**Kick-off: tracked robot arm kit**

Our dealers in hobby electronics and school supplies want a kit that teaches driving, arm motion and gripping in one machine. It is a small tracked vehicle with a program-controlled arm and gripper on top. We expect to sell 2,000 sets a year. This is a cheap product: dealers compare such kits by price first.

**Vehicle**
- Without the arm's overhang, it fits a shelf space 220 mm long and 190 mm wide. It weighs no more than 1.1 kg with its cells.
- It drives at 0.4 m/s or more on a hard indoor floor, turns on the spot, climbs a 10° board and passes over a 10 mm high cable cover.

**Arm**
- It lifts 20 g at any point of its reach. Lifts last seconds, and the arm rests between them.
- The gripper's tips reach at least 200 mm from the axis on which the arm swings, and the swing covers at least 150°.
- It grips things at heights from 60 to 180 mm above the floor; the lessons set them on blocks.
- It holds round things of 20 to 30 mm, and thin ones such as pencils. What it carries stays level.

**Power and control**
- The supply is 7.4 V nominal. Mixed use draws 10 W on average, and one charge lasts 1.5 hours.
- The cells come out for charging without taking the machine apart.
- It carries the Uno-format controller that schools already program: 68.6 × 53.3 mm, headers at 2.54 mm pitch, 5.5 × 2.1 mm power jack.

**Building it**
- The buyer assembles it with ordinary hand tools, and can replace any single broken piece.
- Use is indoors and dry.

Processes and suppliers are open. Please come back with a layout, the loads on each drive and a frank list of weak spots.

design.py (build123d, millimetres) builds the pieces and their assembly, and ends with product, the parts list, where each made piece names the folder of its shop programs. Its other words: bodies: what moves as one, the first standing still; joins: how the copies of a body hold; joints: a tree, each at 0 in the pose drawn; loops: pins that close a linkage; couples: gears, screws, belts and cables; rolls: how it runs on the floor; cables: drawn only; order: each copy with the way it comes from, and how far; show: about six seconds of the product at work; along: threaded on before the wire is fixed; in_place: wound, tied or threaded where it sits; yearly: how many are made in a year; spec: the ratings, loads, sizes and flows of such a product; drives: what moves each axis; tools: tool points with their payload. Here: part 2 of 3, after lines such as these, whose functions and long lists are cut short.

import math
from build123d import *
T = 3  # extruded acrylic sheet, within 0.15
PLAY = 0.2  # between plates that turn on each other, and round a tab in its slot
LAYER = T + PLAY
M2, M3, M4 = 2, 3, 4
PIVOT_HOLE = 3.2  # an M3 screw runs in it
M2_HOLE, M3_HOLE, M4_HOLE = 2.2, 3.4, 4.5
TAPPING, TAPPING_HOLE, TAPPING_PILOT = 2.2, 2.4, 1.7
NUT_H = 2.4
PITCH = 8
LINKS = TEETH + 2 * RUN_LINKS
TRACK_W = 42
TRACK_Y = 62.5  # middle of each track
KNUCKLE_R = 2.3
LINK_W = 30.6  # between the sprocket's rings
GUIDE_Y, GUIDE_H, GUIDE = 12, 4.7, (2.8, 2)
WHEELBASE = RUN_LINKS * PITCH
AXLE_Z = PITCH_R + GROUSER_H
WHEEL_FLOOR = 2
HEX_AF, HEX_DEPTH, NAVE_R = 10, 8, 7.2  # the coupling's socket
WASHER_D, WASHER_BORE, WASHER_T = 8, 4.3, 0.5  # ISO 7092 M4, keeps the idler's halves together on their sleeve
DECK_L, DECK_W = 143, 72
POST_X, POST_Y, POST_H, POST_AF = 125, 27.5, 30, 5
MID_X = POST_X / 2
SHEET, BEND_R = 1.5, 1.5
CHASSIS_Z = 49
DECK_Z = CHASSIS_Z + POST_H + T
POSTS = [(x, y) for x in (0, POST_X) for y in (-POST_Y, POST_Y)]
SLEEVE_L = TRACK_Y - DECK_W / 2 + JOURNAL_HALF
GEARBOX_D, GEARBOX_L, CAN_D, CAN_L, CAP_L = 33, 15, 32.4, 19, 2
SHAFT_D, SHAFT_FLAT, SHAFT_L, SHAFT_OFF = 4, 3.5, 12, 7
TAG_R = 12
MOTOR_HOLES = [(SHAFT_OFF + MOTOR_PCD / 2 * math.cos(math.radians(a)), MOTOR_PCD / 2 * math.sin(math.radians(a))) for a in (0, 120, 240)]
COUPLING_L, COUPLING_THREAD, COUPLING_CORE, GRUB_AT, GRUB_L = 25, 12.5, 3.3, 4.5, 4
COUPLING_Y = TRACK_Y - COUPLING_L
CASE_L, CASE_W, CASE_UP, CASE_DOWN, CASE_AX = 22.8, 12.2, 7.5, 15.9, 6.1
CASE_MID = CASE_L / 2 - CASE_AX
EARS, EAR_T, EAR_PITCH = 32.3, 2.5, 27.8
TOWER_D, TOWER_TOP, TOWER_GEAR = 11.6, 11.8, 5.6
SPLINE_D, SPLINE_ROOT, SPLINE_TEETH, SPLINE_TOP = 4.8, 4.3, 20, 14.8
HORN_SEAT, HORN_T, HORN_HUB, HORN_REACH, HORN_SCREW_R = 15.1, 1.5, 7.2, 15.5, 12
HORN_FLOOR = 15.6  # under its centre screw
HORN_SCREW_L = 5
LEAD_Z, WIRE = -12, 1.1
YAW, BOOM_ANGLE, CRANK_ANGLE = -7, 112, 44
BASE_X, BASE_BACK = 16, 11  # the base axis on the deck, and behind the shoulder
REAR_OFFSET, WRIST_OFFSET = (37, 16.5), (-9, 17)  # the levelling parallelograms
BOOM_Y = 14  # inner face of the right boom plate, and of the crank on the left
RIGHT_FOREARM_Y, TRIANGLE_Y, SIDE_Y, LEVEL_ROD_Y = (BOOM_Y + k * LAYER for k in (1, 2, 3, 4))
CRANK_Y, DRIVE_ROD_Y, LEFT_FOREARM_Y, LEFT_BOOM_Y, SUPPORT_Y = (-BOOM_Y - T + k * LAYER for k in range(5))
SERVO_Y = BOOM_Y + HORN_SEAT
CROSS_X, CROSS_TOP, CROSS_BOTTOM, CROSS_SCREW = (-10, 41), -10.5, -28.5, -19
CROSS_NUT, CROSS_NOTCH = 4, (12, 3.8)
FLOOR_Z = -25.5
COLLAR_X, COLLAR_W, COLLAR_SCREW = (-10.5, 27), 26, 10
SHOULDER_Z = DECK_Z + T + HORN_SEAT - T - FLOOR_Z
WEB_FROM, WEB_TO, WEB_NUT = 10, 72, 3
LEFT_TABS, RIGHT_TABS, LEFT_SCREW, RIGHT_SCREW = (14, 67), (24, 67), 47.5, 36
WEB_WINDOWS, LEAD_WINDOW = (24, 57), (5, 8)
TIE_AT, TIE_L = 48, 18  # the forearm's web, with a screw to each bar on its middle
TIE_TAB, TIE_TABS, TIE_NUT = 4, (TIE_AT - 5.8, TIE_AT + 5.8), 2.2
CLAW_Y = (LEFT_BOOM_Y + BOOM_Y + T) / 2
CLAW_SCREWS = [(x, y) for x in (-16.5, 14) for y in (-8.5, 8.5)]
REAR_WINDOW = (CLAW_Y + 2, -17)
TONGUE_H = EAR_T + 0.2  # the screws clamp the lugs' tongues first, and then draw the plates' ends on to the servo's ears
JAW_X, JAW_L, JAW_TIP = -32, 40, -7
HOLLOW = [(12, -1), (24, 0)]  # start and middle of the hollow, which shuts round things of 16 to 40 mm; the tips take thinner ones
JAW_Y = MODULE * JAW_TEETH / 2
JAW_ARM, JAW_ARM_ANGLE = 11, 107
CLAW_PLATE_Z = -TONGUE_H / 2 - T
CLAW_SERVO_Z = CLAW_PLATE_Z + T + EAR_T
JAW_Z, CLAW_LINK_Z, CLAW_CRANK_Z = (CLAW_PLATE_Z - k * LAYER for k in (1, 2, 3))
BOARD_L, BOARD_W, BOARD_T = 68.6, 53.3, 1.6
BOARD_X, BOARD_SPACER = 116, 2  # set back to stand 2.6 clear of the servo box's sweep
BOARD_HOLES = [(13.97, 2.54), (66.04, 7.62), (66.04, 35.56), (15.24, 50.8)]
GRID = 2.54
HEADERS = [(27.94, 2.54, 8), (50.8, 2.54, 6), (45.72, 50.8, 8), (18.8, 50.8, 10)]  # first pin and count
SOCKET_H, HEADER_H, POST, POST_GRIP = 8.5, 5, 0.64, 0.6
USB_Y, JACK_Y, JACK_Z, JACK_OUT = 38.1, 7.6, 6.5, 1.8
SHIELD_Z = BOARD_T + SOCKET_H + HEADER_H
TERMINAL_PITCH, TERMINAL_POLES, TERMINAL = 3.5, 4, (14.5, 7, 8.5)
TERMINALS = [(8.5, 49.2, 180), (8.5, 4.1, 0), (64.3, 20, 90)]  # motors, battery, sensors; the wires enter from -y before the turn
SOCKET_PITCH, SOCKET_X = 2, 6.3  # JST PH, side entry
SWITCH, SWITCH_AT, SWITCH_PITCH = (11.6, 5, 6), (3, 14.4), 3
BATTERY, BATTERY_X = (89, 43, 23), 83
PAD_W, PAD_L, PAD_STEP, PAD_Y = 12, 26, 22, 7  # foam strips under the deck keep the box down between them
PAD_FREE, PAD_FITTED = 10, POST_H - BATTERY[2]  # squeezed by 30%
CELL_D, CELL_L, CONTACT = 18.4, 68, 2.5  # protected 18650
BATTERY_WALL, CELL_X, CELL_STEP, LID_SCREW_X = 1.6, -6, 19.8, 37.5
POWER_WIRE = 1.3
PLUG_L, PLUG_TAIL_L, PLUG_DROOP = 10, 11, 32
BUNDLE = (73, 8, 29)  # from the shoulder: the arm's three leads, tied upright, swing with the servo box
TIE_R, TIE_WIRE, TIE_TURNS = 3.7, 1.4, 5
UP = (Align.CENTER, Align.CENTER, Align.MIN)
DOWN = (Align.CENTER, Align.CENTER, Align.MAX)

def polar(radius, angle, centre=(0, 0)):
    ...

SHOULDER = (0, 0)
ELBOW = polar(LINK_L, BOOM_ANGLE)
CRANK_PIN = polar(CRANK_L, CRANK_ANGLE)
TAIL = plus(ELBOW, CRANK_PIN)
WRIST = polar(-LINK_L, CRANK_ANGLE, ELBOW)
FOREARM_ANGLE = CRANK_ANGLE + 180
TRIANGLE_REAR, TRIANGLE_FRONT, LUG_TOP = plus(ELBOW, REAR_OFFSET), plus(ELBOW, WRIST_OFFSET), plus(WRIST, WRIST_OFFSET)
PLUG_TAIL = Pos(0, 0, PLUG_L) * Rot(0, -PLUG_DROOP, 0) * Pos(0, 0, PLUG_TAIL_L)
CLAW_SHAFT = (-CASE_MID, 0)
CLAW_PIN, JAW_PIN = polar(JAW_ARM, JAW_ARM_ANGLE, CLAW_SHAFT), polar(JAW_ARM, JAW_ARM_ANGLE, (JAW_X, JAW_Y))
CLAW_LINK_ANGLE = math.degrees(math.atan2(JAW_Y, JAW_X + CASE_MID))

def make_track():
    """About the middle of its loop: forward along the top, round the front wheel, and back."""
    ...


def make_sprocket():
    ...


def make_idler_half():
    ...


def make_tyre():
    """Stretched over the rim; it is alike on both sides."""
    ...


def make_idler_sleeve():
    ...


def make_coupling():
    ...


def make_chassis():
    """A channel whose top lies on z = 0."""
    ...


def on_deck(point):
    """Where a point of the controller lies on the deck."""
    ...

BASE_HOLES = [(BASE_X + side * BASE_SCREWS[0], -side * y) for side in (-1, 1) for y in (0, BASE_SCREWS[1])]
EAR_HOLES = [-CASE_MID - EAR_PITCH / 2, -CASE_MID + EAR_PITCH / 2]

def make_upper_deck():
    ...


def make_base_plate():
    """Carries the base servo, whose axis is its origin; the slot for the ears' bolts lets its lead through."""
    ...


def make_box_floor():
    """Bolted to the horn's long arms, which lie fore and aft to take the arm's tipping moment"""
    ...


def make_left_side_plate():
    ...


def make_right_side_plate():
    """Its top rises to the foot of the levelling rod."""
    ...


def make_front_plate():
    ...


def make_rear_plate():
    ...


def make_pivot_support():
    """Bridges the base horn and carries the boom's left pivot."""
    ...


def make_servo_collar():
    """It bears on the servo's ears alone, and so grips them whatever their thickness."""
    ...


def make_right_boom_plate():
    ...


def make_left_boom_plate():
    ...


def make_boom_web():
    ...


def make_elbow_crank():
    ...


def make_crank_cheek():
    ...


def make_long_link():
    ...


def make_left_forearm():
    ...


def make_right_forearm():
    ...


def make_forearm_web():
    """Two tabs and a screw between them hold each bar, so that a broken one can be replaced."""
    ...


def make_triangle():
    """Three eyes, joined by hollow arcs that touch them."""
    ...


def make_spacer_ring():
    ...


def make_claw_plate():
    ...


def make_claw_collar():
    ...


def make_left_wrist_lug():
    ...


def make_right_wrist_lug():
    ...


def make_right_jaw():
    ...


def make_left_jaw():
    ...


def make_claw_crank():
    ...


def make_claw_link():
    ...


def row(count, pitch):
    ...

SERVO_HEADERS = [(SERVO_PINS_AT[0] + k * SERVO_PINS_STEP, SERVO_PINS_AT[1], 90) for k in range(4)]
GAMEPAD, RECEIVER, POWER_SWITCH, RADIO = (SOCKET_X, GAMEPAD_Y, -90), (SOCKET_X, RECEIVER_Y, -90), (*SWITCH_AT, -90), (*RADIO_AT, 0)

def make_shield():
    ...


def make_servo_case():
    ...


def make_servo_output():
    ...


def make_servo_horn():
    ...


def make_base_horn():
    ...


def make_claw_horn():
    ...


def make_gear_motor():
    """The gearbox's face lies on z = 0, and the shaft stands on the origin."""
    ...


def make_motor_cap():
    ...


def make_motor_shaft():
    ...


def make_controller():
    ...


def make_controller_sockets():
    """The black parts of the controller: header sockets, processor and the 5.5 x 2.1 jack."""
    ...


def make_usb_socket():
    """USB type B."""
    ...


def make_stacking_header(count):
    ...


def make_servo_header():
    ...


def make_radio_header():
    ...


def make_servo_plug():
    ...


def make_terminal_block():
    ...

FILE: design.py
def side_socket(poles):
    """JST PH, its mouth to -y."""
    width = poles * SOCKET_PITCH + 1.9
    with BuildPart() as socket:
        with Locations((0, -2.45, 0)):
            Box(width, 7.6, 4.8, align=UP)
        with Locations((0, -4, 2.5)):
            Box(width - 1.2, 5, 3.6, mode=Mode.SUBTRACT)
        with Locations((0, -5.5, 2.8)):
            Box(width, 2, 0.9, mode=Mode.SUBTRACT)
        with Locations(*row(poles, SOCKET_PITCH)):
            Box(0.5, 0.5, 3.4, align=DOWN)
            with Locations((0, -3, 2.8)):
                Box(0.5, 4, 0.5)
    return socket.part


def make_gamepad_socket():
    return side_socket(6)


def make_receiver_socket():
    return side_socket(3)


def make_power_switch():
    with BuildPart() as switch:
        Box(*SWITCH, align=UP)
        with Locations((0, -SWITCH[1] / 2, SWITCH[2] / 2)):
            Box(SWITCH[0] - 2, 2, SWITCH[2] - 2, mode=Mode.SUBTRACT)
        with Locations(*row(3, SWITCH_PITCH)):
            Box(0.7, 0.4, 3.4, align=DOWN)
    return switch.part


def make_switch_slider():
    with BuildPart() as slider:
        with Locations((0, 0.55 - SWITCH[1] / 2, SWITCH[2] / 2)):
            Box(SWITCH[0] - 2.1, 0.9, SWITCH[2] - 2.1)
            with Locations((1.5, -1.2, 0)):
                Box(3, 2.4, 3)
    return slider.part


def make_barrel_plug():
    """5.5 x 2.1; its shoulder lies on z = 0, and its tail droops toward -x."""
    with BuildPart() as plug:
        knee = Plane.XY.offset(PLUG_L).rotated((0, -PLUG_DROOP / 2, 0))
        tail = Plane(PLUG_TAIL)
        for plane, size in ((Plane.XY, 11), (knee, 11.5), (tail.offset(-6.5), 11), (tail.offset(-5.5), 9.5), (tail.offset(-1), 8.8), (tail, 7)):
            with BuildSketch(plane):
                RectangleRounded(size, size, 3)
        loft(ruled=True)
        Cylinder(2.75, 9.5, align=DOWN)
    return plug.part


def make_wire_tie():
    with BuildPart() as tie:
        with BuildLine() as coil:
            Helix(TIE_WIRE + 0.3, TIE_TURNS * (TIE_WIRE + 0.3), TIE_R)
        with BuildSketch(Plane(coil.line @ 0, z_dir=coil.line % 0)):
            Circle(TIE_WIRE / 2)
        sweep(is_frenet=True)
    return tie.part


def make_battery_box():
    length, width, height = BATTERY
    with BuildPart() as box:
        Box(length, width, height - BATTERY_WALL, align=UP)
        fillet(box.edges().filter_by(Axis.Z), 1.5)
        with Locations((CELL_X, 0, BATTERY_WALL)), GridLocations(0, CELL_STEP, 1, 2):  # a bay for each cell
            Box(CELL_L + 2 * CONTACT, CELL_D + 0.2, height, align=UP, mode=Mode.SUBTRACT)
            with Locations((0, 0, CELL_D / 2)), GridLocations(CELL_L + CONTACT, 0, 2, 1):  # its contacts
                Cylinder(3, CONTACT, rotation=(0, 90, 0))
        with Locations((LID_SCREW_X, 0, height - BATTERY_WALL)):
            Hole(TAPPING_PILOT / 2, 10)
            with GridLocations(0, 23, 1, 2):  # rooms for the switch and the leads
                Box(10, 16, height - 2 * BATTERY_WALL, align=DOWN, mode=Mode.SUBTRACT)
        with Locations((length / 2, 10, height / 2)):
            Box(3, 4, 3)
    return box.part


def make_battery_lid():
    with BuildPart() as lid:
        Box(*BATTERY[:2], BATTERY_WALL, align=UP)
        fillet(lid.edges().filter_by(Axis.Z), 1.5)
        with Locations((CELL_X, 0, 0)), GridLocations(40, CELL_STEP, 2, 2):  # ribs hold the cells down
            Box(1.5, 10, BATTERY[2] - 2 * BATTERY_WALL - CELL_D - 0.1, align=DOWN)
        with Locations((LID_SCREW_X, 0, BATTERY_WALL)):
            Hole(TAPPING_HOLE / 2, BATTERY_WALL)
    return lid.part


def make_cell():
    with BuildPart() as cell:
        Cylinder(CELL_D / 2, CELL_L - 1.2, align=UP)
        chamfer(cell.edges().filter_by(GeomType.CIRCLE), 0.4)
        Cylinder(3.3, CELL_L, align=UP)
    return cell.part


def make_battery_pad():
    """Hangs from z = 0, as the box squeezes it; its round back leads the box in"""
    with BuildPart() as pad:
        Box(PAD_W, PAD_L, PAD_FITTED, align=DOWN)
        fillet(pad.edges().filter_by(Axis.Y).group_by(Axis.Z)[0], PAD_FREE - PAD_FITTED)
    return pad.part


def make_standoff():
    with BuildPart() as standoff:
        with BuildSketch():
            RegularPolygon(POST_AF / 2, 6, major_radius=False)
        extrude(amount=POST_H)
        with Locations((0, 0, 0), (0, 0, POST_H - 8)):
            Cylinder(M3 / 2, 8, align=UP, mode=Mode.SUBTRACT)
    return standoff.part


def make_spacer(length):
    with BuildPart() as spacer:
        Cylinder(3, length, align=UP)
        Hole(PIVOT_HOLE / 2, length)
    return spacer.part


# Standard parts


def make_cap_screw(d, length):
    head, key = {M3: (5.5, 2.5), M4: (7, 3)}[d]
    lead = d / 10
    with BuildPart() as screw:
        Cylinder(head / 2, d, align=UP)
        chamfer(screw.edges().sort_by(Axis.Z)[-1], d / 10)
        Cylinder(d / 2, length - lead, align=DOWN)
        with Locations((0, 0, -length)):
            Cone(0.39 * d, d / 2, lead, align=UP)
        with BuildSketch(Plane.XY.offset(d)):
            RegularPolygon(key / 2, 6, major_radius=False)
        extrude(amount=-0.55 * d, mode=Mode.SUBTRACT)
    return screw.part


def make_pan_screw(d, length, lead=None):
    head, height, point = {M2: (4, 1.6, 0.25), TAPPING: (4.2, 1.8, 1.75), M3: (5.6, 2.4, 0.35)}[d]
    tip, lead = (0.39 * d, lead) if lead else (max(d / 2 - point, 0.2), point)
    with BuildPart() as screw:
        Cylinder(head / 2, height, align=UP)
        fillet(screw.edges().sort_by(Axis.Z)[-1], 0.55 * height)
        Cylinder(d / 2, length - lead, align=DOWN)
        with Locations((0, 0, -length)):
            Cone(tip, d / 2, lead, align=UP)
        with Locations((0, 0, height)), PolarLocations(0, 2, angular_range=180):
            Box(0.5 * head, 0.13 * head, 1.1 * height, mode=Mode.SUBTRACT)
    return screw.part


def make_set_screw():
    with BuildPart() as screw:
        Cylinder(M3 / 2, GRUB_L, align=DOWN)
        chamfer(screw.edges().sort_by(Axis.Z)[0], 0.35)
        with BuildSketch():
            RegularPolygon(0.75, 6, major_radius=False)
        extrude(amount=-1.5, mode=Mode.SUBTRACT)
    return screw.part


def nut_body(d, flats, height):
    Cylinder(flats * 0.58, height, align=UP)
    chamfer(edges().filter_by(GeomType.CIRCLE), flats * 0.08)
    with BuildSketch() as hexagon:
        RegularPolygon(flats / 2, 6, major_radius=False)
    extrude(hexagon.sketch, amount=height, mode=Mode.INTERSECT)


def make_nut():
    with BuildPart() as nut:
        nut_body(M3, 5.5, NUT_H)
        Hole(M3 / 2, NUT_H)
    return nut.part


def make_washer():
    with BuildPart() as washer:
        Cylinder(WASHER_D / 2, WASHER_T, align=UP)
        Hole(WASHER_BORE / 2, WASHER_T)
    return washer.part


def make_lock_nut(d):
    flats, hexagon, height = {M2: (4, 1.6, 2.2), M4: (7, 3.2, 5)}[d]
    with BuildPart() as nut:
        nut_body(d, flats, hexagon)
        Cylinder(0.47 * flats, height, align=UP)
        fillet(nut.edges().sort_by(Axis.Z)[-1], 0.15 * d)
        Hole(d / 2, height)
    return nut.part


# Places

ARM = Pos(BASE_X, 0, SHOULDER_Z) * Rot(0, 0, YAW) * Pos(-BASE_BACK, 0, 0)
CLAW = ARM * Pos(WRIST[0], CLAW_Y, WRIST[1])
CONTROLLER = Pos(*on_deck((0, 0)), DECK_Z + BOARD_SPACER) * Rot(0, 0, 90)
SHIELD = CONTROLLER * Pos(0, 0, SHIELD_Z)
JACK = CONTROLLER * Pos(-JACK_OUT, JACK_Y, BOARD_T + JACK_Z) * Rot(0, -90, 0)
BATTERY_PLACE = Pos(BATTERY_X, 0, CHASSIS_Z)
FLIP = Rot(180, 0, 0)


def facing(origin, z, x):
    return Location(Plane(origin, x_dir=x, z_dir=z))


def across(point, y, side, angle=0):
    """On the arm, with z pointing to the right (1) or left (-1), and x at the angle given."""
    x, z = polar(1, angle)
    return ARM * facing((point[0], y, point[1]), (0, side, 0), (x, 0, z))


def upright(point, y, angle=0):
    """A plate of the arm whose left face lies at y."""
    return across(point, y + T, -1, angle)


def web(point, angle):
    """A plate across the arm, on the middle of a link."""
    x, z = polar(1, angle)
    return ARM * facing((point[0], 0, point[1]), (-z, 0, x), (x, 0, z)) * Pos(0, 0, -T / 2)


def on_shield(x, y, angle=0):
    return SHIELD * Pos(x, y, BOARD_T) * Rot(0, 0, angle)


DRIVEN = [facing((MID_X - side * WHEELBASE / 2, 0, AXLE_Z), (0, side, 0), (side, 0, 0)) for side in (-1, 1)]  # left rear, right front
IDLING = [facing((MID_X + side * WHEELBASE / 2, 0, AXLE_Z), (0, side, 0), (side, 0, 0)) for side in (-1, 1)]
MOTORS = [axle * Pos(0, 0, DECK_W / 2 - SHEET) for axle in DRIVEN]
IDLER_HALVES = [axle * Pos(0, 0, TRACK_Y) * turn for axle in IDLING for turn in (FLIP, Pos())]

# base, shoulder, elbow, claw
SERVOS = [
    Pos(BASE_X, 0, DECK_Z + T) * Rot(0, 0, 90),
    across(SHOULDER, SERVO_Y, -1, 180),
    across(SHOULDER, -SERVO_Y, 1, 180),
    CLAW * facing((*CLAW_SHAFT, CLAW_SERVO_Z), (0, 0, -1), (-1, 0, 0)),
]
HORNS = [
    SERVOS[0] * Rot(0, 0, YAW - 90),
    across(SHOULDER, SERVO_Y, -1, BOOM_ANGLE),
    across(SHOULDER, -SERVO_Y, 1, CRANK_ANGLE),
    CLAW * facing((*CLAW_SHAFT, CLAW_SERVO_Z), (0, 0, -1), (*polar(1, JAW_ARM_ANGLE), 0)),
]
HORN_SCREWS = [horn * Pos(side * HORN_SCREW_R, 0, HORN_SEAT - T) * FLIP for horn in HORNS for side in (-1, 1)][:-1]
PIVOTS = [  # point, the face under the head, side
    (ELBOW, LEFT_FOREARM_Y, -1),
    (TAIL, DRIVE_ROD_Y, -1),
    (WRIST, LEFT_FOREARM_Y, -1),
    (WRIST, RIGHT_FOREARM_Y + T, 1),
    (LUG_TOP, RIGHT_FOREARM_Y + T, 1),
    (TRIANGLE_FRONT, RIGHT_FOREARM_Y, -1),
    (REAR_OFFSET, LEVEL_ROD_Y + T, 1),
]
BOX_CORNERS = [((x, CROSS_SCREW), side) for side in (1, -1) for x in CROSS_X]
COLLAR_SCREWS = [((CASE_MID, z), side) for side in (1, -1) for z in (-COLLAR_SCREW, COLLAR_SCREW)]
WEB_ENDS = [(polar(RIGHT_SCREW, BOOM_ANGLE), BOOM_Y, 1), (polar(LEFT_SCREW, BOOM_ANGLE), LEFT_BOOM_Y + T, -1)]
TIE_ENDS = [(polar(TIE_AT, FOREARM_ANGLE, ELBOW), y, side) for y, side in ((RIGHT_FOREARM_Y, 1), (LEFT_FOREARM_Y + T, -1))]

if __name__ == "__main__":
    track, standoff, nut, lock_nut, set_screw = make_track(), make_standoff(), make_nut(), make_lock_nut(M4), make_set_screw()
    motor, motor_cap, motor_shaft, coupling = make_gear_motor(), make_motor_cap(), make_motor_shaft(), make_coupling()
    sprocket, idler_half, tyre, sleeve = make_sprocket(), make_idler_half(), make_tyre(), make_idler_sleeve()
    servo_case, servo_output, horn, collar, long_link = make_servo_case(), make_servo_output(), make_servo_horn(), make_servo_collar(), make_long_link()
    cell, board_spacer, terminal, servo_header, servo_plug = make_cell(), make_spacer(BOARD_SPACER), make_terminal_block(), make_servo_header(), make_servo_plug()
    m3 = {length: make_cap_screw(M3, length) for length in (8, 10, 12)}
    wheel_screw, axle_bolt, washer = make_cap_screw(M4, 12), make_cap_screw(M4, 45), make_washer()
    pan_screw, centre_screw, horn_screw = make_pan_screw(M3, 5), make_pan_screw(M2, 4), make_pan_screw(TAPPING, HORN_SCREW_L, 0.5)
    m2_screw, m2_nut = make_pan_screw(M2, 8), make_lock_nut(M2)
    header_8, battery_pad = make_stacking_header(8), make_battery_pad()
    headers = [SHIELD * Pos(x + (count - 1) * GRID / 2, y, -HEADER_H) for x, y, count in HEADERS]
    assembly = Compound(children=[
        Pos(MID_X, 0, CHASSIS_Z) * make_chassis(),  # Chassis-1
        *[Pos(x, y, CHASSIS_Z) * standoff for x, y in POSTS],  # Standoff
        *[Pos(x, y, CHASSIS_Z - SHEET) * FLIP * pan_screw for x, y in POSTS],  # Chassis screw with thread lock
        *[place * motor for place in MOTORS],  # Gear motor
        *[place * motor_cap for place in MOTORS],  # Motor cap
        *[place * motor_shaft for place in MOTORS],  # Motor shaft
        *[place * Pos(x, y, SHEET) * pan_screw for place in MOTORS for x, y in MOTOR_HOLES],  # Motor screw with thread lock
        *[axle * Pos(0, 0, COUPLING_Y) * coupling for axle in DRIVEN],  # Coupling
        *[axle * Pos(0, SHAFT_FLAT - SHAFT_D / 2 + GRUB_L, COUPLING_Y + GRUB_AT) * Rot(-90, 0, 0) * set_screw for axle in DRIVEN],  # Set screw with thread lock
        *[axle * Pos(0, 0, TRACK_Y) * sprocket for axle in DRIVEN],  # Sprocket
        *[axle * Pos(0, 0, TRACK_Y + WHEEL_FLOOR) * wheel_screw for axle in DRIVEN],  # Sprocket screw with nylon patch
        *[axle * Pos(0, 0, DECK_W / 2) * sleeve for axle in IDLING],  # Idler sleeve
        *[axle * Pos(0, 0, DECK_W / 2 + SLEEVE_L) * washer for axle in IDLING],  # Axle washer
        *[axle * Pos(0, 0, DECK_W / 2 + SLEEVE_L + WASHER_T) * axle_bolt for axle in IDLING],  # Axle bolt
        *[axle * Pos(0, 0, DECK_W / 2 - SHEET) * FLIP * lock_nut for axle in IDLING],  # Axle nut
        *[place * idler_half for place in IDLER_HALVES],  # Idler half
        *[place * tyre for place in IDLER_HALVES],  # Tyre
        *[Pos(MID_X, side * TRACK_Y, AXLE_Z) * track for side in (-1, 1)],  # Track
        *[Pos(BATTERY_X + side * PAD_STEP, PAD_Y, DECK_Z - T) * battery_pad for side in (-1, 1)],  # Battery pad
        BATTERY_PLACE * make_battery_box(),  # Battery box-1
        BATTERY_PLACE * Pos(0, 0, BATTERY[2] - BATTERY_WALL) * make_battery_lid(),  # Battery lid-1
        BATTERY_PLACE * Pos(LID_SCREW_X, 0, BATTERY[2]) * make_pan_screw(TAPPING, 9.5),  # Lid screw-1
        *[BATTERY_PLACE * Pos(CELL_X - side * CELL_L / 2, side * CELL_STEP / 2, BATTERY_WALL + CELL_D / 2) * Rot(0, side * 90, 0) * cell for side in (-1, 1)],  # Battery cell
        Pos(0, 0, DECK_Z - T) * make_upper_deck(),  # Upper deck-1
        *[Pos(x, y, DECK_Z) * m3[8] for x, y in POSTS],  # Deck screw
        Pos(BASE_X, 0, DECK_Z) * make_base_plate(),  # Base plate-1
        *[Pos(x, y, DECK_Z + T) * m3[10] for x, y in BASE_HOLES],  # Base screw
        *[Pos(*on_deck(p), DECK_Z) * board_spacer for p in BOARD_HOLES[:3]],  # Board spacer
        *[CONTROLLER * Pos(*p, BOARD_T) * m3[10] for p in BOARD_HOLES[:3]],  # Board screw
        *[Pos(x, y, DECK_Z - T) * FLIP * nut for x, y in [*BASE_HOLES, *map(on_deck, BOARD_HOLES[:3])]],  # Deck nut
        CONTROLLER * make_controller(),  # Controller-1
        CONTROLLER * make_controller_sockets(),  # Controller sockets-1
        CONTROLLER * make_usb_socket(),  # USB socket-1
        JACK * make_barrel_plug(),  # Barrel plug-1
        SHIELD * make_shield(),  # Shield-1
        headers[1] * make_stacking_header(6),  # Short stacking header-1
        *[headers[k] * header_8 for k in (0, 2)],  # Stacking header
        headers[3] * make_stacking_header(10),  # Long stacking header-1
        *[on_shield(*place) * terminal for place in TERMINALS],  # Terminal block
        on_shield(*GAMEPAD) * make_gamepad_socket(),  # Gamepad socket-1
        on_shield(*RECEIVER) * make_receiver_socket(),  # Receiver socket-1
        on_shield(*POWER_SWITCH) * make_power_switch(),  # Power switch-1
        on_shield(*POWER_SWITCH) * make_switch_slider(),  # Switch slider-1
        on_shield(*RADIO) * make_radio_header(),  # Radio header-1
        *[on_shield(*place) * servo_header for place in SERVO_HEADERS],  # Servo header
        *[on_shield(*place) * Pos(0, 0, 2.5) * servo_plug for place in SERVO_HEADERS],  # Servo plug
        *[place * servo_case for place in SERVOS],  # Servo case
        *[place * servo_output for place in HORNS],  # Servo output
        HORNS[0] * make_base_horn(),  # Base horn-1
        *[place * horn for place in HORNS[1:3]],  # Servo horn
        HORNS[3] * make_claw_horn(),  # Claw horn-1
        *[place * Pos(0, 0, HORN_FLOOR) * centre_screw for place in HORNS],  # Centre screw
        *[place * m2_screw for place in HORN_SCREWS[:2]],  # Horn bolt
        *[place * Pos(0, 0, -T - HORN_T) * FLIP * m2_nut for place in HORN_SCREWS[:2]],  # Horn nut
        *[place * horn_screw for place in HORN_SCREWS[2:]],  # Horn screw
        *[SERVOS[0] * Pos(x, 0, EAR_T) * m2_screw for x in EAR_HOLES],  # Ear screw
        *[SERVOS[0] * Pos(x, 0, -T) * Rot(180, 0, 90) * m2_nut for x in EAR_HOLES],  # Ear nut
        ARM * Pos(0, 0, FLOOR_Z) * make_box_floor(),  # Box floor-1
        upright(SHOULDER, SIDE_Y) * make_right_side_plate(),  # Right side plate-1
        upright(SHOULDER, -SIDE_Y - T) * make_left_side_plate(),  # Left side plate-1
        ARM * facing((CROSS_X[0] - T / 2, 0, 0), (1, 0, 0), (0, 1, 0)) * make_front_plate(),  # Front plate-1
        ARM * facing((CROSS_X[1] - T / 2, 0, 0), (1, 0, 0), (0, 1, 0)) * make_rear_plate(),  # Rear plate-1
        upright(SHOULDER, SUPPORT_Y) * make_pivot_support(),  # Pivot support-1
        across(SHOULDER, SUPPORT_Y + T, 1) * m3[10],  # Shoulder screw-1
        *[across(point, side * (SIDE_Y + T), side) * m3[12] for point, side in BOX_CORNERS],  # Box screw
        *[across(point, side * (SIDE_Y - CROSS_NUT), -side) * nut for point, side in BOX_CORNERS],  # Box nut
        *[upright(SHOULDER, y) * collar for y in (SERVO_Y, -SERVO_Y - T)],  # Servo collar
        *[across(point, side * (SERVO_Y + T), side) * m3[10] for point, side in COLLAR_SCREWS],  # Collar screw
        upright(SHOULDER, BOOM_Y, BOOM_ANGLE) * make_right_boom_plate(),  # Right boom plate-1
        upright(SHOULDER, LEFT_BOOM_Y, BOOM_ANGLE) * make_left_boom_plate(),  # Left boom plate-1
        web(SHOULDER, BOOM_ANGLE) * make_boom_web(),  # Boom web-1
        *[across(point, y + side * T, side) * m3[10] for point, y, side in WEB_ENDS],  # Web screw
        *[across(point, y - side * WEB_NUT, -side, BOOM_ANGLE + 90) * nut for point, y, side in WEB_ENDS],  # Web nut
        upright(SHOULDER, CRANK_Y, CRANK_ANGLE) * make_elbow_crank(),  # Elbow crank-1
        upright(SHOULDER, LEFT_FOREARM_Y, CRANK_ANGLE) * make_crank_cheek(),  # Crank cheek-1
        across(CRANK_PIN, CRANK_Y, -1) * m3[10],  # Crank screw-1
        upright(CRANK_PIN, DRIVE_ROD_Y, BOOM_ANGLE) * long_link,  # Long link-1
        upright(REAR_OFFSET, LEVEL_ROD_Y, BOOM_ANGLE) * long_link,  # Long link-2
        upright(TRIANGLE_FRONT, RIGHT_FOREARM_Y, FOREARM_ANGLE) * long_link,  # Long link-3
        upright(ELBOW, LEFT_FOREARM_Y, FOREARM_ANGLE) * make_left_forearm(),  # Left forearm-1
        upright(ELBOW, RIGHT_FOREARM_Y, FOREARM_ANGLE) * make_right_forearm(),  # Right forearm-1
        web(ELBOW, FOREARM_ANGLE) * make_forearm_web(),  # Forearm web-1
        *[across(point, y + side * T, side) * m3[8] for point, y, side in TIE_ENDS],  # Forearm screw
        *[across(point, y - side * TIE_NUT, -side, FOREARM_ANGLE + 90) * nut for point, y, side in TIE_ENDS],  # Forearm nut
        upright(ELBOW, TRIANGLE_Y) * make_triangle(),  # Triangle-1
        upright(TRIANGLE_REAR, TRIANGLE_Y + T) * make_spacer_ring(),  # Spacer ring-1
        *[across(point, y + side * PLAY, side) * m3[8] for point, y, side in PIVOTS],  # Pivot screw
        *[across(point, y + LAYER, 1) * m3[12] for point, y in ((ELBOW, TRIANGLE_Y), (TRIANGLE_REAR, LEVEL_ROD_Y))],  # Long pivot screw
        CLAW * Pos(0, 0, CLAW_PLATE_Z) * make_claw_plate(),  # Claw plate-1
        CLAW * Pos(0, 0, TONGUE_H / 2) * make_claw_collar(),  # Claw collar-1
        *[CLAW * Pos(x, y, TONGUE_H / 2 + T) * m3[10] for x, y in CLAW_SCREWS],  # Claw screw
        upright(WRIST, LEFT_BOOM_Y) * make_left_wrist_lug(),  # Left wrist lug-1
        upright(WRIST, BOOM_Y) * make_right_wrist_lug(),  # Right wrist lug-1
        CLAW * facing((JAW_X, JAW_Y, JAW_Z + T), (0, 0, -1), (-1, 0, 0)) * make_right_jaw(),  # Right jaw-1
        CLAW * facing((JAW_X, -JAW_Y, JAW_Z), (0, 0, 1), (-1, 0, 0)) * make_left_jaw(),  # Left jaw-1
        *[CLAW * Pos(JAW_X, y, CLAW_PLATE_Z + LAYER) * m3[8] for y in (JAW_Y, -JAW_Y)],  # Jaw screw
        CLAW * Pos(*CLAW_SHAFT, CLAW_CRANK_Z) * Rot(0, 0, JAW_ARM_ANGLE) * make_claw_crank(),  # Claw crank-1
        CLAW * Pos(*CLAW_PIN, CLAW_LINK_Z) * Rot(0, 0, CLAW_LINK_ANGLE) * make_claw_link(),  # Claw link-1
        CLAW * Pos(*CLAW_PIN, JAW_Z) * make_pan_screw(M3, 8),  # Claw crank screw-1
        CLAW * Pos(*JAW_PIN, CLAW_LINK_Z - PLAY) * FLIP * m3[8],  # Claw link screw-1
        ARM * Pos(BUNDLE) * make_wire_tie(),  # Wire tie-1
    ])


def copies(name, *numbers):
    return [f"{name}-{n}" for n in numbers]


def at(place, x=0, y=0, z=0):
    return list((place * Pos(x, y, z)).position)


def way(place, x, y, z):
    return list((place * Pos(x, y, z)).position - place.position)


def thread(d, start, end):
    return {"male": False, "d": d, "pitch": {M2: 0.4, M3: 0.5, M4: 0.7}[d], "from": start, "to": end}


def made(name, material, finish, **more):
    return {name: {"folder": name.lower().replace(" ", "_"), "material": material, "finish": finish, **more}}


def bought(name, material, finish, grams, **more):
    return {"bought": name, "material": material, "finish": finish, "grams": grams, **more}


def standard(size, *names):
    return {name: {"bought": size, "finish": "nickel"} for name in names}


def patched(size, *names):
    """A nylon patch keeps the screw where it is set; liquid thread lock would craze the acrylic."""
    return standard(f"{size} with nylon locking patch", *names)


def hinge(name, on, moves, place, axis, span=None):
    return {"name": name, "type": "hinge", "on": on, "moves": moves, "at": at(place), "axis": axis, **({"range": span} if span else {})}


def loop(first, second, place, axis):
    return {"between": [first, second], "at": at(place), "axis": axis}


def put(names, direction=None, travel=30):
    names = [names] if isinstance(names, str) else names
    return {"put": names, "from": direction, "travel": travel} if direction else {"put": names}


def group(name, *steps):
    return {"group": name, "steps": list(steps)}


SERVO = "hobby servo micro 9 g SG90, plastic gears, potentiometer, 5 V, 0.17 N m"
GEAR_MOTOR = "gear motor 33 mm 33GB-520, 7.4 V, 200 rpm, 0.1 N m, 1.2 A stalled"
UNO = "Arduino Uno R3 controller board, 7 to 12 V"
BATTERY_BOX = "battery holder with lid and switch 2 x 18650, 89 x 43 x 23, 7.4 V"
SLIDE_SWITCH = "slide switch SPDT, right angle, 11.6 x 5, 30 V, 0.5 A"
WHEEL_BLUE, HORN_GREY = "#5a7387 plastic", "#55585c plastic"
TOP, BELOW, Y_AXIS = [0, 0, 1], [0, 0, -1], [0, 1, 0]
RIGHT, LEFT, AHEAD, BEHIND = way(ARM, 0, 1, 0), way(ARM, 0, -1, 0), way(ARM, -1, 0, 0), way(ARM, 1, 0, 0)
WEB_FACE, TIE_FACE = way(web(SHOULDER, BOOM_ANGLE), 0, 0, 1), way(web(ELBOW, FOREARM_ANGLE), 0, 0, 1)
GRIP = [-8, 35]  # to 50 mm open; the jaws meet at -1.4, and the drive runs on through 5 degrees of play in pins and teeth to press them
PLATES = ["Upper deck", "Base plate", "Box floor", "Right side plate", "Left side plate", "Front plate", "Rear plate", "Pivot support", "Servo collar", "Right boom plate",
          "Left boom plate", "Boom web", "Elbow crank", "Crank cheek", "Long link", "Left forearm", "Right forearm", "Forearm web", "Triangle", "Spacer ring",
          "Claw plate", "Claw collar", "Left wrist lug", "Right wrist lug", "Right jaw", "Left jaw", "Claw crank", "Claw link"]
SOLDERED = ["Short stacking header-1", "Long stacking header-1", *copies("Stacking header", 1, 2), *copies("Terminal block", 1, 2, 3), *copies("Servo header", 1, 2, 3, 4),
            "Gamepad socket-1", "Receiver socket-1", "Power switch-1", "Radio header-1"]


HORN_PARTS = [  # each horn, the screws that come through its plate, and their nuts
    ("Base horn-1", copies("Horn bolt", 1, 2), copies("Horn nut", 1, 2)),
    ("Servo horn-1", copies("Horn screw", 1, 2), []),
    ("Servo horn-2", copies("Horn screw", 3, 4), []),
    ("Claw horn-1", ["Horn screw-5"], []),
]


def horn_set(n):
    horn, screws, nuts = HORN_PARTS[n - 1]
    return [f"Servo output-{n}", horn, f"Centre screw-{n}", *screws, *nuts]


def horn_steps(n, plate):
    """The horn is screwed to its plate first, and then goes on the spline."""
    horn, screws, nuts = HORN_PARTS[n - 1]
    out, back = way(HORNS[n - 1], 0, 0, 1), way(HORNS[n - 1], 0, 0, -1)
    return [group(f"horn {n}", put(plate), put(horn, out, 10), put(screws, back, 10), *([put(nuts, out, 8)] if nuts else [])), put(f"@horn {n}", out, 8), put(f"Centre screw-{n}", out, 6)]


def servo_unit(n):
    return [f"Servo case-{n}", f"Servo output-{n}"]


def side_steps(n, plate, out):
    return [put(plate), put(servo_unit(n + 1), out, 20), put(f"Servo collar-{n}", out, 20), put(copies("Collar screw", 2 * n - 1, 2 * n), out, 10)]


def corner_steps(n, face, out):
    """A nut is held in its slot while its screw goes in."""
    return [put(f"Box nut-{n}", face, 8), put(f"Box screw-{n}", out, 15)]


def running_gear_steps(n, side):
    out, back = [0, side, 0], [0, -side, 0]
    return [
        {"put": [f"Gear motor-{n}", f"Motor cap-{n}", f"Motor shaft-{n}"], "path": [[0, -side * 14, 0], [0, 0, -40]]},
        put(copies("Motor screw with thread lock", *range(3 * n - 2, 3 * n + 1)), out, 8),
        put(f"Coupling-{n}", out, 12), put(f"Set screw with thread lock-{n}", BELOW, 8),
        put(f"Sprocket-{n}", out, 25), put(f"Sprocket screw with nylon patch-{n}", out, 35),
        group(f"idler {n}", put(f"Idler half-{2 * n - 1}"), put(f"Idler half-{2 * n}", out, 10), put(f"Tyre-{2 * n - 1}", back, 8), put(f"Tyre-{2 * n}", out, 8),
              put(f"Idler sleeve-{n}", back, 32), put(f"Axle washer-{n}", out, 10), put(f"Axle bolt-{n}", out, 55)),
        put(f"@idler {n}", out, 15), put(f"Axle nut-{n}", back, 8),
        {"put": [f"Track-{n}"], "in_place": "wound"},  # laid round the wheels open, and closed by its last pin
    ]


def on(body, *points):
    """Points of a cable's way that a body carries; those on the arm count from the shoulder."""
    return [(body, Vector(p if body == "frame" else at(ARM, *p))) for p in points]


def headings(stations, first, last):
    """A smooth way, whose last stretch runs straight into its terminal."""
    chords = [b - a for (_, a), (_, b) in zip(stations, stations[1:-1])]
    return [Vector(first), *((a * b.length**2 + b * a.length**2).normalized() for a, b in zip(chords, chords[1:])), Vector(last), Vector(last)]


def wire(d, colour, stations, first, last):
    return {"d": d, "finish": f"{colour} plastic", "through": [[body, list(p), list(h)] for (body, p), h in zip(stations, headings(stations, first, last))]}


def side_by_side(count, d, stations, first, last, across, row_way, pitch):
    """The ways of cores that lie flat from "across", twist evenly, and fan out into a row of poles."""
    ways, sides = headings(stations, first, last), [Vector(across)]
    for heading in ways[1:]:
        sides.append((sides[-1] - heading * sides[-1].dot(heading)).normalized())
    twist = sides[-1].get_signed_angle(Vector(row_way), ways[-1])
    turning = [k for k, (body, _) in enumerate(stations[:-1]) if body == "frame"]
    for n, k in enumerate(turning):
        sides[k] = sides[k].rotate(Axis((0, 0, 0), ways[k]), twist * n / (len(turning) - 1))
    steps = [side * d for side in sides[:-2]] + [Vector(row_way) * pitch] * 2
    return [[(body, p + step * offset) for (body, p), step in zip(stations, steps)] for offset, _ in row(count, 1)]


def servo_lead(n, body, plug, stations):
    servo, header = SERVOS[n], on_shield(*SERVO_HEADERS[plug])
    stations = [(body, Vector(at(servo, CASE_AX - 1, 0, LEAD_Z))), *stations, *on("frame", at(header, 0, 0, 16.5), at(header, 0, 0, 7.5))]
    cores = side_by_side(3, WIRE, stations, way(servo, 1, 0, 0), BELOW, way(servo, 0, 1, 0), way(header, 1, 0, 0), GRID)
    return [wire(WIRE, colour, core, way(servo, 1, 0, 0), BELOW) for colour, core in zip((BROWN, RED, ORANGE), cores)]


def round_the_tail(side):
    return on("servo box", *[(x, side * y, z) for x, y, z in ((-10.5, 44.5, 0), (-6, 49, 1), (7, 48, 3), (19, 46, 4), (25, 40, 0), (32, 34, -8))])


def in_bundle(*points):
    return on("servo box", *[Vector(BUNDLE) + p for p in points])


def service_loop(plug):
    """The slack for the base's swing, which hangs between the tie and the plugs; its turns nest"""
    x, y, _ = at(on_shield(*SERVO_HEADERS[plug]))
    nest = 2 * plug
    return on("frame", (x + 2, 19, 135 - nest), (x + 1, 34, 133 - nest), (x + 1, 48 - nest, 130 - nest), (x + 2, 56 - nest, 120), (x + 4, 50 - nest, 109 + nest), (x + 7, 38, 112 + nest),
              (x + 8, 28, 124 + nest / 2), (x + 3, y + 5, 128 - nest / 2))


def motor_wires():
    """They lie on the deck under the servo box, and rise at the controller's edge, outside the box's sweep."""
    terminal = on_shield(*TERMINALS[0])
    trunk = on("frame", (18, -4, 48), (20, -3, 57), (28, 0, 65), (35, -2, 72), (39, -5, 81), (43, -11, 87), (51, -20, 87), (58, -26, 90), (59.5, -26, 98), at(terminal, 0, -3.5, 3), at(terminal, 0, -1, 3))
    cores = side_by_side(4, POWER_WIRE + 0.1, trunk, TOP, way(terminal, 0, 1, 0), [1, 0, 0], way(terminal, 1, 0, 0), TERMINAL_PITCH)
    tags = [(MOTORS[n], SHAFT_OFF + side * TAG_R) for n, side in ((1, -1), (1, 1), (0, 1), (0, -1))]
    below = [[(3, -9, 32), (11, -7, 39)], [(24, -9, 32), (19, -6, 40)], [(95, 9, 31), (70, 0, 38), (36, -6, 39), (24, -5, 41)], [(120, 10, 34), (98, 10, 41), (70, 2, 42), (38, -5, 42), (26, -5, 43)]]
    return [wire(POWER_WIRE, colour, on("frame", at(motor, x, 0, -GEARBOX_L - CAN_L - CAP_L - 3), *under) + core, way(motor, 0, 0, -1), way(terminal, 0, 1, 0))
            for (motor, x), under, core, colour in zip(tags, below, cores, (RED, BLACK, RED, BLACK))]


def supply_pole(n):
    """The way into a pole of the shield's rear terminal."""
    return [at(on_shield(*TERMINALS[1]), row(TERMINAL_POLES, TERMINAL_PITCH)[n - 1][0], y, 3) for y in (-4, -1)]

def battery_wires():
    """Their loop lets the box come right out."""
    outlet = BATTERY_PLACE * Pos(BATTERY[0] / 2, -10, BATTERY[2] / 2)
    loops = [[(138, -5, 63), (140, 10, 70), (140, 30, 71), (138, 37, 80), (134, 29, 88), (132, 10, 89), (129, -8, 93), (123, -18, 101)],
             [(139, -7, 62), (142, 10, 69), (142, 31, 70), (140, 39, 80), (136, 29, 89), (134, 10, 90), (130, -11, 93), (123, -21.5, 101)]]
    return [wire(POWER_WIRE, colour, on("frame", at(outlet, 0, -1.5 * k), *points, *supply_pole(4 - k)), [1, 0, 0], [-1, 0, 0]) for k, (colour, points) in enumerate(zip((RED, BLACK), loops))]


def plug_wires():
    tail = JACK * PLUG_TAIL
    loops = [[(113, -60, 78), (128, -53, 66), (146, -47, 53), (155, -36, 41), (149, -18, 40), (139, -13, 54), (138, -14, 68), (137, -17, 81), (128, -21, 92), (122, -28.5, 101)],
             [(117, -60, 78), (140, -53, 63), (158, -48, 50), (166, -35, 38), (155, -15, 39), (142, -11.5, 54), (141, -12, 68), (139, -14, 81), (129, -18, 92), (122.5, -25, 101)]]
    return [wire(POWER_WIRE, colour, on("frame", *[at(tail, 0, 0.8 - 1.6 * k, z) for z in (0, 1.5)], *points, *supply_pole(1 + k)), way(tail, 0, 0, 1), [-1, 0, 0]) for k, (colour, points) in enumerate(zip((RED, BLACK), loops))]


BROWN, RED, ORANGE, BLACK = "#6b3a2c", "#d0302c", "#f08a30", "black"
CLAW_LEAD = [
    *on("claw", *[(x, CLAW_Y, z) for x, z in ((-102, 37), (-96, 45), (-84, 49))]),
    *on("forearm", *[(x, CLAW_Y, z) for x, z in ((-71, 46), polar(TIE_AT, FOREARM_ANGLE, ELBOW), (-59, 38), (-54, 43), (-57, 56), (-53, 65), (-45, 68))]),
    *on("boom", *[(x, CLAW_Y, z) for x, z in ((-31, 57), polar(WEB_WINDOWS[1], BOOM_ANGLE), (-6, 53), (1, 45), (0, 32), polar(WEB_WINDOWS[0], BOOM_ANGLE), (-15, 14))]),
    *on("servo box", *[(x, CLAW_Y, z) for x, z in ((-12, -4), (-2, -12), (14, -14))], (CROSS_X[1] - 8, *REAR_WINDOW), (CROSS_X[1] + 2, *REAR_WINDOW)),
    *in_bundle((-21, 0, -39), (-12, 0, -22), (-1, 0, -6), (0.6, 0, 4), (2, 0, 12), (8, 0, 15), (12, 1, 8), (7, 7, -8)), *service_loop(1),
]
ELBOW_LEAD = [*round_the_tail(-1), *on("servo box", (45, -28, -11), (56, -23, -8), (64, -14, 1), (66, -3, 14)),
              *in_bundle((-1.5, -1, -5), (-0.6, 0, 4), (1, 0, 11), (2, 0, 17), (-2, 0, 21), (-5.5, 0, 16.5), (-3, 0, 10), (-1.8, 0, 4), (-3, 3, -8)), *service_loop(0)]
SHOULDER_LEAD = [*round_the_tail(1), *on("servo box", (50, 27, -4), (62, 16, 11)),
                 *in_bundle((0, 1, -6), (1.8, 0, 4), (3.2, 0, 11), (7.8, 0, 13.6), (10.8, 1, 8), (7, 8, -10)), *service_loop(2)]
BASE_LEAD = on("frame", (19, 11.5, 73), (25, 9, 72), (25.5, 0, 71.5), (23, -14, 70), (17, -23, 66), (19, -28, 61), (29, -27, 63), (35, -23, 70), (38.5, -17, 80), (42, -21, 85.5), (52, -34, 84.5),
               (70, -36.5, 83.6), (100, -36.5, 83.6), (118, -35, 86), (121, -17, 88), (122, 0, 100), (114, 10, 113), (96, 16, 122), (83, 18, 123))

product = {
    "name": "Tracked robot arm kit",
    "yearly": 2000,
    "pieces": {
        **made("Chassis", "aluminium 5052-H32", "black paint"),
        **made("Sprocket", "ABS", WHEEL_BLUE),
        **made("Idler half", "ABS", WHEEL_BLUE),
        **made("Tyre", "TPE", "black rubber"),
        **made("Idler sleeve", "brass C360", "brass"),
        **made("Coupling", "brass C360", "brass", threads=[thread(M4, [0, 0, COUPLING_L], [0, 0, COUPLING_L - COUPLING_THREAD]), thread(M3, [0, HEX_AF / 2, GRUB_AT], [0, SHAFT_D / 2, GRUB_AT])]),
        **made("Shield", "FR4", "black plastic"),
        **{name: piece for plate in PLATES for name, piece in made(plate, "acrylic", "black plastic").items()},
        "Track": bought(f"modular track chain, {LINKS} plastic links on steel pins, pitch {PITCH}, {TRACK_W} wide over drive stubs of {2 * KNUCKLE_R}, web {LINK_W} wide, "
                        f"guide horns {2 * GUIDE_Y + GUIDE[1]} over their outer faces", "acetal (POM)", "black plastic", 85),
        "Servo case": bought(SERVO, "PC", "#1238a8 plastic", 8.3),
        "Servo output": bought(SERVO, "acetal (POM)", "white plastic", 0.3, threads=[thread(M2, [0, 0, SPLINE_TOP], [0, 0, SPLINE_TOP - 5.5])]),
        "Servo horn": bought("double-arm horn for a 4.8 mm spline of 20 teeth", "PA6", HORN_GREY, 0.4),
        "Base horn": bought(f"cross horn for a 4.8 mm spline of 20 teeth, two holes of {M2_HOLE}", "PA6", HORN_GREY, 0.5),
        "Claw horn": bought("single-arm horn for a 4.8 mm spline of 20 teeth", "PA6", HORN_GREY, 0.3),
        "Gear motor": bought(GEAR_MOTOR, "steel", "zinc steel", 92, threads=[thread(M3, [x, y, 0], [x, y, -5]) for x, y in MOTOR_HOLES]),
        "Motor cap": bought(GEAR_MOTOR, "PA6", "black plastic", 4),
        "Motor shaft": bought(GEAR_MOTOR, "steel", "steel", 2),
        "Controller": bought(UNO, "FR4", "#1d4a52 plastic", 14),
        "Controller sockets": bought(UNO, "PBT-GF30", "black plastic", 8),
        "USB socket": bought(UNO, "steel", "nickel", 3),
        "Barrel plug": bought("DC barrel plug 5.5 x 2.1, moulded, 2 A", "PVC", "black plastic", 5),
        "Short stacking header": bought("pin header 1 x 6, 2.54 mm, double body", "PBT-GF30", "black plastic", 0.5),
        "Stacking header": bought("pin header 1 x 8, 2.54 mm, double body", "PBT-GF30", "black plastic", 0.7),
        "Long stacking header": bought("pin header 1 x 10, 2.54 mm, double body", "PBT-GF30", "black plastic", 0.9),
        "Servo header": bought("pin header 1 x 3, 2.54 mm, 3 A", "PBT-GF30", "black plastic", 0.2),
        "Radio header": bought("pin header 1 x 4, 2.54 mm", "PBT-GF30", "black plastic", 0.3),
        "Servo plug": bought("servo plug with three crimp contacts, 2.54 mm, keyed, 3 A", "PA6", "black plastic", 0.4),
        "Terminal block": bought("screw terminal block, 4 poles, pcb 3.5 mm, 10 A", "PA6", "#1690d0 plastic", 2.4),
        "Gamepad socket": bought("JST PH socket S6B-PH-K, 6 poles, 2 A", "PA6", "#eadfc4 plastic", 0.4),
        "Receiver socket": bought("JST PH socket S3B-PH-K, 3 poles, 2 A", "PA6", "#eadfc4 plastic", 0.2),
        "Power switch": bought(SLIDE_SWITCH, "steel", "nickel", 0.8),
        "Switch slider": bought(SLIDE_SWITCH, "acetal (POM)", "black plastic", 0.1),
        "Battery box": bought(BATTERY_BOX, "ABS", "black plastic", 30),
        "Battery lid": bought(BATTERY_BOX, "ABS", "black plastic", 7),
        "Battery cell": bought("18650 lithium-ion cell, protected, 3.7 V, 2.6 Ah", "steel", "#2e7d6b plastic", 46),
        "Wire tie": bought("twist tie, plastic-coated wire 1.4 x 120", "PVC", "white plastic", 0.3),
        "Battery pad": bought(f"self-adhesive foam strip, D section {PAD_W} x {PAD_FREE}, cut {PAD_L} long", "foam", "black rubber", 0.5),
        "Standoff": bought("hexagon standoff M3 x 30, female-female, 5 across flats, brass", "brass", "brass", 4.6,
                           threads=[thread(M3, [0, 0, 0], [0, 0, 8]), thread(M3, [0, 0, POST_H], [0, 0, POST_H - 8])]),
        "Axle washer": bought("plain washer ISO 7092 M4, 4.3 x 8 x 0.5", "steel", "zinc steel", 0.14),
        "Board spacer": bought(f"round spacer M3 x {BOARD_SPACER}, bore 3.2, outside 6, nylon", "PA6", "black plastic", 0.05),
        # A pivot screw is run down to 0.05 N m and backed off 150 degrees, which leaves its link 0.2 of end play; collars are drawn up to the same torque
        **patched("ISO4762 M3x8", "Pivot screw", "Jaw screw", "Claw link screw"),
        **patched("ISO7045 M3x8", "Claw crank screw"),  # its low head passes under the wrist
        **patched("ISO4762 M3x10", "Collar screw", "Claw screw", "Shoulder screw", "Crank screw"),
        **patched("ISO4762 M3x12", "Long pivot screw"),
        **standard("ISO4762 M3x8", "Deck screw", "Forearm screw"),
        **standard("ISO4762 M3x10", "Base screw", "Web screw", "Board screw"),
        **standard("ISO4762 M3x12", "Box screw"),
        **standard("ISO4762 M4x12", "Sprocket screw with nylon patch"),
        **standard("ISO4762 M4x45", "Axle bolt"),
        **standard("ISO7045 M3x5", "Chassis screw with thread lock", "Motor screw with thread lock"),
        **standard("ISO7045 M2x4", "Centre screw"),
        **standard("ISO7045 M2x8", "Ear screw", "Horn bolt"),
        "Horn screw": bought(f"thread-forming screw for plastics {TAPPING} x {HORN_SCREW_L}, pan head, blunt", "steel", "nickel", 0.25,
                             threads=[{"male": True, "d": TAPPING, "pitch": -0.8, "from": [0, 0, 0], "to": [0, 0, -HORN_SCREW_L]}]),
        **standard("TAPPING 2.2x9.5", "Lid screw"),
        **standard("ISO4026 M3x4", "Set screw with thread lock"),
        **standard("ISO4032 M3", "Deck nut", "Box nut", "Web nut", "Forearm nut"),
        **standard("ISO10511 M2", "Ear nut", "Horn nut"),
        **standard("ISO10511 M4", "Axle nut"),
    },
    "bodies": {
        "frame": ["Chassis-1"],
        **{f"{side} sprocket": [f"{name}-{n}" for name in ("Motor shaft", "Coupling", "Set screw with thread lock", "Sprocket", "Sprocket screw with nylon patch")] for n, side in ((1, "left"), (2, "right"))},
        **{f"{side} idler": [*copies("Idler half", 2 * n - 1, 2 * n), *copies("Tyre", 2 * n - 1, 2 * n)] for n, side in ((1, "left"), (2, "right"))},
        "servo box": ["Box floor-1", "Right side plate-1", "Left side plate-1", "Front plate-1", "Rear plate-1", "Pivot support-1", "Shoulder screw-1", "Pivot screw-7", *horn_set(1),
                      *copies("Box screw", 1, 2, 3, 4), *copies("Box nut", 1, 2, 3, 4), *copies("Collar screw", 1, 2, 3, 4), "Wire tie-1",
                      *copies("Servo collar", 1, 2), *copies("Servo case", 2, 3)],
        "boom": ["Right boom plate-1", "Left boom plate-1", "Boom web-1", *copies("Web screw", 1, 2), *copies("Web nut", 1, 2), "Pivot screw-1", "Long pivot screw-1", *horn_set(2)],
        "elbow crank": ["Elbow crank-1", "Crank cheek-1", "Crank screw-1", *horn_set(3)],
        "drive rod": ["Long link-1"],
        "forearm": ["Left forearm-1", "Right forearm-1", "Forearm web-1", *copies("Forearm screw", 1, 2), *copies("Forearm nut", 1, 2), "Pivot screw-2"],
        "levelling rod": ["Long link-2"],
        "triangle": ["Triangle-1", "Spacer ring-1", "Pivot screw-6", "Long pivot screw-2"],
        "levelling link": ["Long link-3"],
        "claw": ["Claw plate-1", "Claw collar-1", "Left wrist lug-1", "Right wrist lug-1", "Servo case-4", *copies("Claw screw", 1, 2, 3, 4), *copies("Pivot screw", 3, 4, 5)],
        "claw crank": ["Claw crank-1", "Claw crank screw-1", *horn_set(4)],
        "claw link": ["Claw link-1"],
        "right jaw": ["Right jaw-1", "Jaw screw-1", "Claw link screw-1"],
        "left jaw": ["Left jaw-1", "Jaw screw-2"],
    },
    "joins": [
        *[[f"Tyre-{n}", f"Idler half-{n}", "press"] for n in (1, 2, 3, 4)],
        *[[f"Idler half-{n}", f"Idler half-{n + 1}", "press"] for n in (1, 3)],
        *[[f"Battery pad-{n}", "Upper deck-1", "glue"] for n in (1, 2)],
        ["Battery box-1", "Chassis-1", "rests"],  # between six stops, under the pads; lifted over the rear stop, it pulls out by hand
        *[[name, "Shield-1", "solder"] for name in SOLDERED],
        *[[name, "Controller-1", "solder"] for name in ("Controller sockets-1", "USB socket-1")],
        # Plugs and pins are held by spring contacts, and pull out by hand
        *[[name, "Controller sockets-1", "press"] for name in [*SOLDERED[:4], "Barrel plug-1"]],
        *[[f"Servo plug-{n}", f"Servo header-{n}", "press"] for n in (1, 2, 3, 4)],
    ],
    "joints": [
        hinge("left track", "frame", "left sprocket", DRIVEN[0] * Pos(0, 0, TRACK_Y), Y_AXIS),
        hinge("right track", "frame", "right sprocket", DRIVEN[1] * Pos(0, 0, TRACK_Y), Y_AXIS),
        hinge("left idler", "frame", "left idler", IDLING[0] * Pos(0, 0, TRACK_Y), Y_AXIS),
        hinge("right idler", "frame", "right idler", IDLING[1] * Pos(0, 0, TRACK_Y), Y_AXIS),
        hinge("base", "frame", "servo box", SERVOS[0] * Pos(0, 0, TOWER_TOP), TOP, [-90 - YAW, 90 - YAW]),
        # The buyer's program must keep the forearm between 25 and 155 degrees from the boom; each range stands here by itself
        hinge("shoulder", "servo box", "boom", ARM * Pos(0, CLAW_Y, 0), RIGHT, [-64, 28]),
        hinge("elbow", "servo box", "elbow crank", across(SHOULDER, -BOOM_Y, 1), RIGHT, [-30, 50]),
        hinge("forearm pivot", "boom", "forearm", across(ELBOW, CLAW_Y, 1), RIGHT),
        hinge("drive rod pivot", "elbow crank", "drive rod", across(CRANK_PIN, DRIVE_ROD_Y + T / 2, 1), RIGHT),
        hinge("triangle pivot", "boom", "triangle", across(ELBOW, TRIANGLE_Y + T / 2, 1), RIGHT),
        hinge("levelling rod pivot", "servo box", "levelling rod", across(REAR_OFFSET, LEVEL_ROD_Y + T / 2, 1), RIGHT),
        hinge("wrist", "forearm", "claw", CLAW, RIGHT),
        hinge("levelling link pivot", "triangle", "levelling link", across(TRIANGLE_FRONT, RIGHT_FOREARM_Y + T / 2, 1), RIGHT),
        hinge("grip", "claw", "claw crank", SERVOS[3] * Pos(0, 0, TOWER_TOP), BELOW, GRIP),
        hinge("claw link pivot", "claw crank", "claw link", CLAW * Pos(*CLAW_PIN, CLAW_LINK_Z + T / 2), BELOW),
        hinge("right jaw", "claw", "right jaw", CLAW * Pos(JAW_X, JAW_Y, JAW_Z + T), BELOW, GRIP),
        hinge("left jaw", "claw", "left jaw", CLAW * Pos(JAW_X, -JAW_Y, JAW_Z + T), BELOW),
    ],
    "loops": [
        loop("drive rod", "forearm", across(TAIL, DRIVE_ROD_Y + T / 2, 1), RIGHT),
        loop("levelling rod", "triangle", across(TRIANGLE_REAR, LEVEL_ROD_Y + T / 2, 1), RIGHT),
        loop("levelling link", "claw", across(LUG_TOP, RIGHT_FOREARM_Y + T / 2, 1), RIGHT),
        loop("claw link", "right jaw", CLAW * Pos(*JAW_PIN, CLAW_LINK_Z + T / 2), BELOW),
    ],
    "couples": [
        {"follows": "left jaw", "drive": "right jaw", "ratio": -1, "between": ["Left jaw-1", "Right jaw-1"]},
        *[{"follows": f"{side} idler", "drive": f"{side} track", "between": [f"Tyre-{2 * n}", f"Sprocket-{n}"], "belt": f"Track-{n}"} for n, side in ((1, "left"), (2, "right"))],
    ],
    # It runs on its tracks, which the sprockets drive
    "rolls": {"along": [-1, 0, 0], "wheels": [["left track", "Sprocket-1"], ["right track", "Sprocket-2"]]},
    "drives": [
        *[{"joint": f"{side} track", "by": [f"Gear motor-{n}", f"Motor shaft-{n}"], "rated": 0.1, "peak": 0.3, "speed": 1200} for n, side in ((1, "left"), (2, "right"))],
        *[{"joint": joint, "by": servo_unit(n), "rated": 0.06, "peak": 0.17, "speed": 550} for n, joint in enumerate(("base", "shoulder", "elbow", "grip"), 1)],
    ],
    "tools": [{"on": "Right jaw-1", "at": at(CLAW, JAW_X - HOLLOW[1][0], JAW_Y + HOLLOW[1][1], JAW_Z + T / 2), "payload_kg": 0.02}],
    # Rails: two protected cells give 7.4 V, through the holder's switch, to the shield's rear terminal and its 4 A fuse. The slide switch works a transistor behind the fuse, which cuts
    # all six drives and the controller. Behind it the DRV8833 (1.5 A a bridge, 2 A peak) drives the track motors from the front terminal, the TPS5430 gives the servos 5 V, 3 A,
    # and the controller (0.2 A) is fed by its barrel plug, from the rear terminal's other pair, and by its header; its regulators give the logic's 5 V, 0.5 A and 3.3 V, 50 mA.
    # The sockets for a gamepad receiver, an infrared receiver, a radio and two sensors stand empty; dividers bring the lines to gamepad and radio down to 3.3 V.
    # Each servo holds its own driver and potentiometer; its lead (brown ground, red 5 V, orange pulse through 1 k) ends on a header: elbow D10, claw D9, shoulder D8, base D7.
    # The arm's three leads hang free for 145 mm or more from tie to plug, which are up to 103 mm apart at the ends of the base's swing.
    "cables": [*servo_lead(0, "frame", 3, BASE_LEAD), *servo_lead(1, "servo box", 2, SHOULDER_LEAD), *servo_lead(2, "servo box", 0, ELBOW_LEAD), *servo_lead(3, "claw", 1, CLAW_LEAD),
               *motor_wires(), *battery_wires(), *plug_wires()],
    "order": [
        put("Chassis-1"), put(copies("Standoff", 1, 2, 3, 4), TOP, 10), put(copies("Chassis screw with thread lock", 1, 2, 3, 4), BELOW, 40),
        *running_gear_steps(1, -1), *running_gear_steps(2, 1),
        group("deck", put("Upper deck-1"),
              group("base servo", put("Base plate-1"), put(servo_unit(1), TOP, 22), put(copies("Ear screw", 1, 2), TOP, 20), put(copies("Ear nut", 1, 2), BELOW, 18)),
              put("@base servo", TOP, 20), put(copies("Base screw", 1, 2, 3, 4), TOP, 12), put(copies("Deck nut", 1, 2, 3, 4), BELOW, 8),
              group("controller", put(["Controller-1", "Controller sockets-1", "USB socket-1"]), put(copies("Board screw", 1, 2, 3), TOP, 25), put(copies("Board spacer", 1, 2, 3), BELOW, 10)),
              put("@controller", TOP, 12), put(copies("Deck nut", 5, 6, 7), BELOW, 8),
              put(copies("Battery pad", 1, 2), BELOW, 10)),
        put("@deck", TOP, 20), put(copies("Deck screw", 1, 2, 3, 4), TOP, 30),
        *horn_steps(1, "Box floor-1"),
        group("right side", *side_steps(1, "Right side plate-1", RIGHT), *horn_steps(2, "Right boom plate-1"),
              put("Boom web-1", LEFT, 10), put("Web nut-1", WEB_FACE, 8), put("Web screw-1", RIGHT, 12)),
        put("@right side", RIGHT, 40),
        group("cross plates", put("Pivot support-1"), put("Shoulder screw-1", RIGHT, 12), put("Front plate-1", AHEAD, 8), put("Rear plate-1", BEHIND, 8)),
        put("@cross plates", LEFT, 60), *corner_steps(1, AHEAD, RIGHT), *corner_steps(2, BEHIND, RIGHT),
        put("Left boom plate-1", LEFT, 25), put("Web nut-2", WEB_FACE, 8), put("Web screw-2", LEFT, 12),
        group("forearm", put("Right forearm-1"), put("Forearm web-1", LEFT, 10), put("Forearm nut-1", TIE_FACE, 8), put("Forearm screw-1", RIGHT, 12),
              put("Left forearm-1", LEFT, 10), put("Forearm nut-2", TIE_FACE, 8), put("Forearm screw-2", LEFT, 12)),
        put("@forearm", TOP, 30), put("Pivot screw-1", LEFT, 10),
        group("triangle", put("Triangle-1"), put("Long link-3", LEFT, 10), put("Pivot screw-6", LEFT, 10), put("Spacer ring-1", RIGHT, 10), put("Long link-2", RIGHT, 10), put("Long pivot screw-2", RIGHT, 12)),
        put("@triangle", RIGHT, 20), put(["Long pivot screw-1", "Pivot screw-7"], RIGHT, 12),
        group("left side", *side_steps(2, "Left side plate-1", LEFT), *horn_steps(3, "Elbow crank-1"), put("Long link-1", RIGHT, 10), put("Crank cheek-1", RIGHT, 10), put("Crank screw-1", LEFT, 12)),
        {"put": ["@left side"], "path": [way(ARM, 0, -4, 0), [0, 0, 4], way(ARM, 0, -25, 0)]}, *corner_steps(3, AHEAD, LEFT), *corner_steps(4, BEHIND, LEFT), put("Pivot screw-2", LEFT, 10),
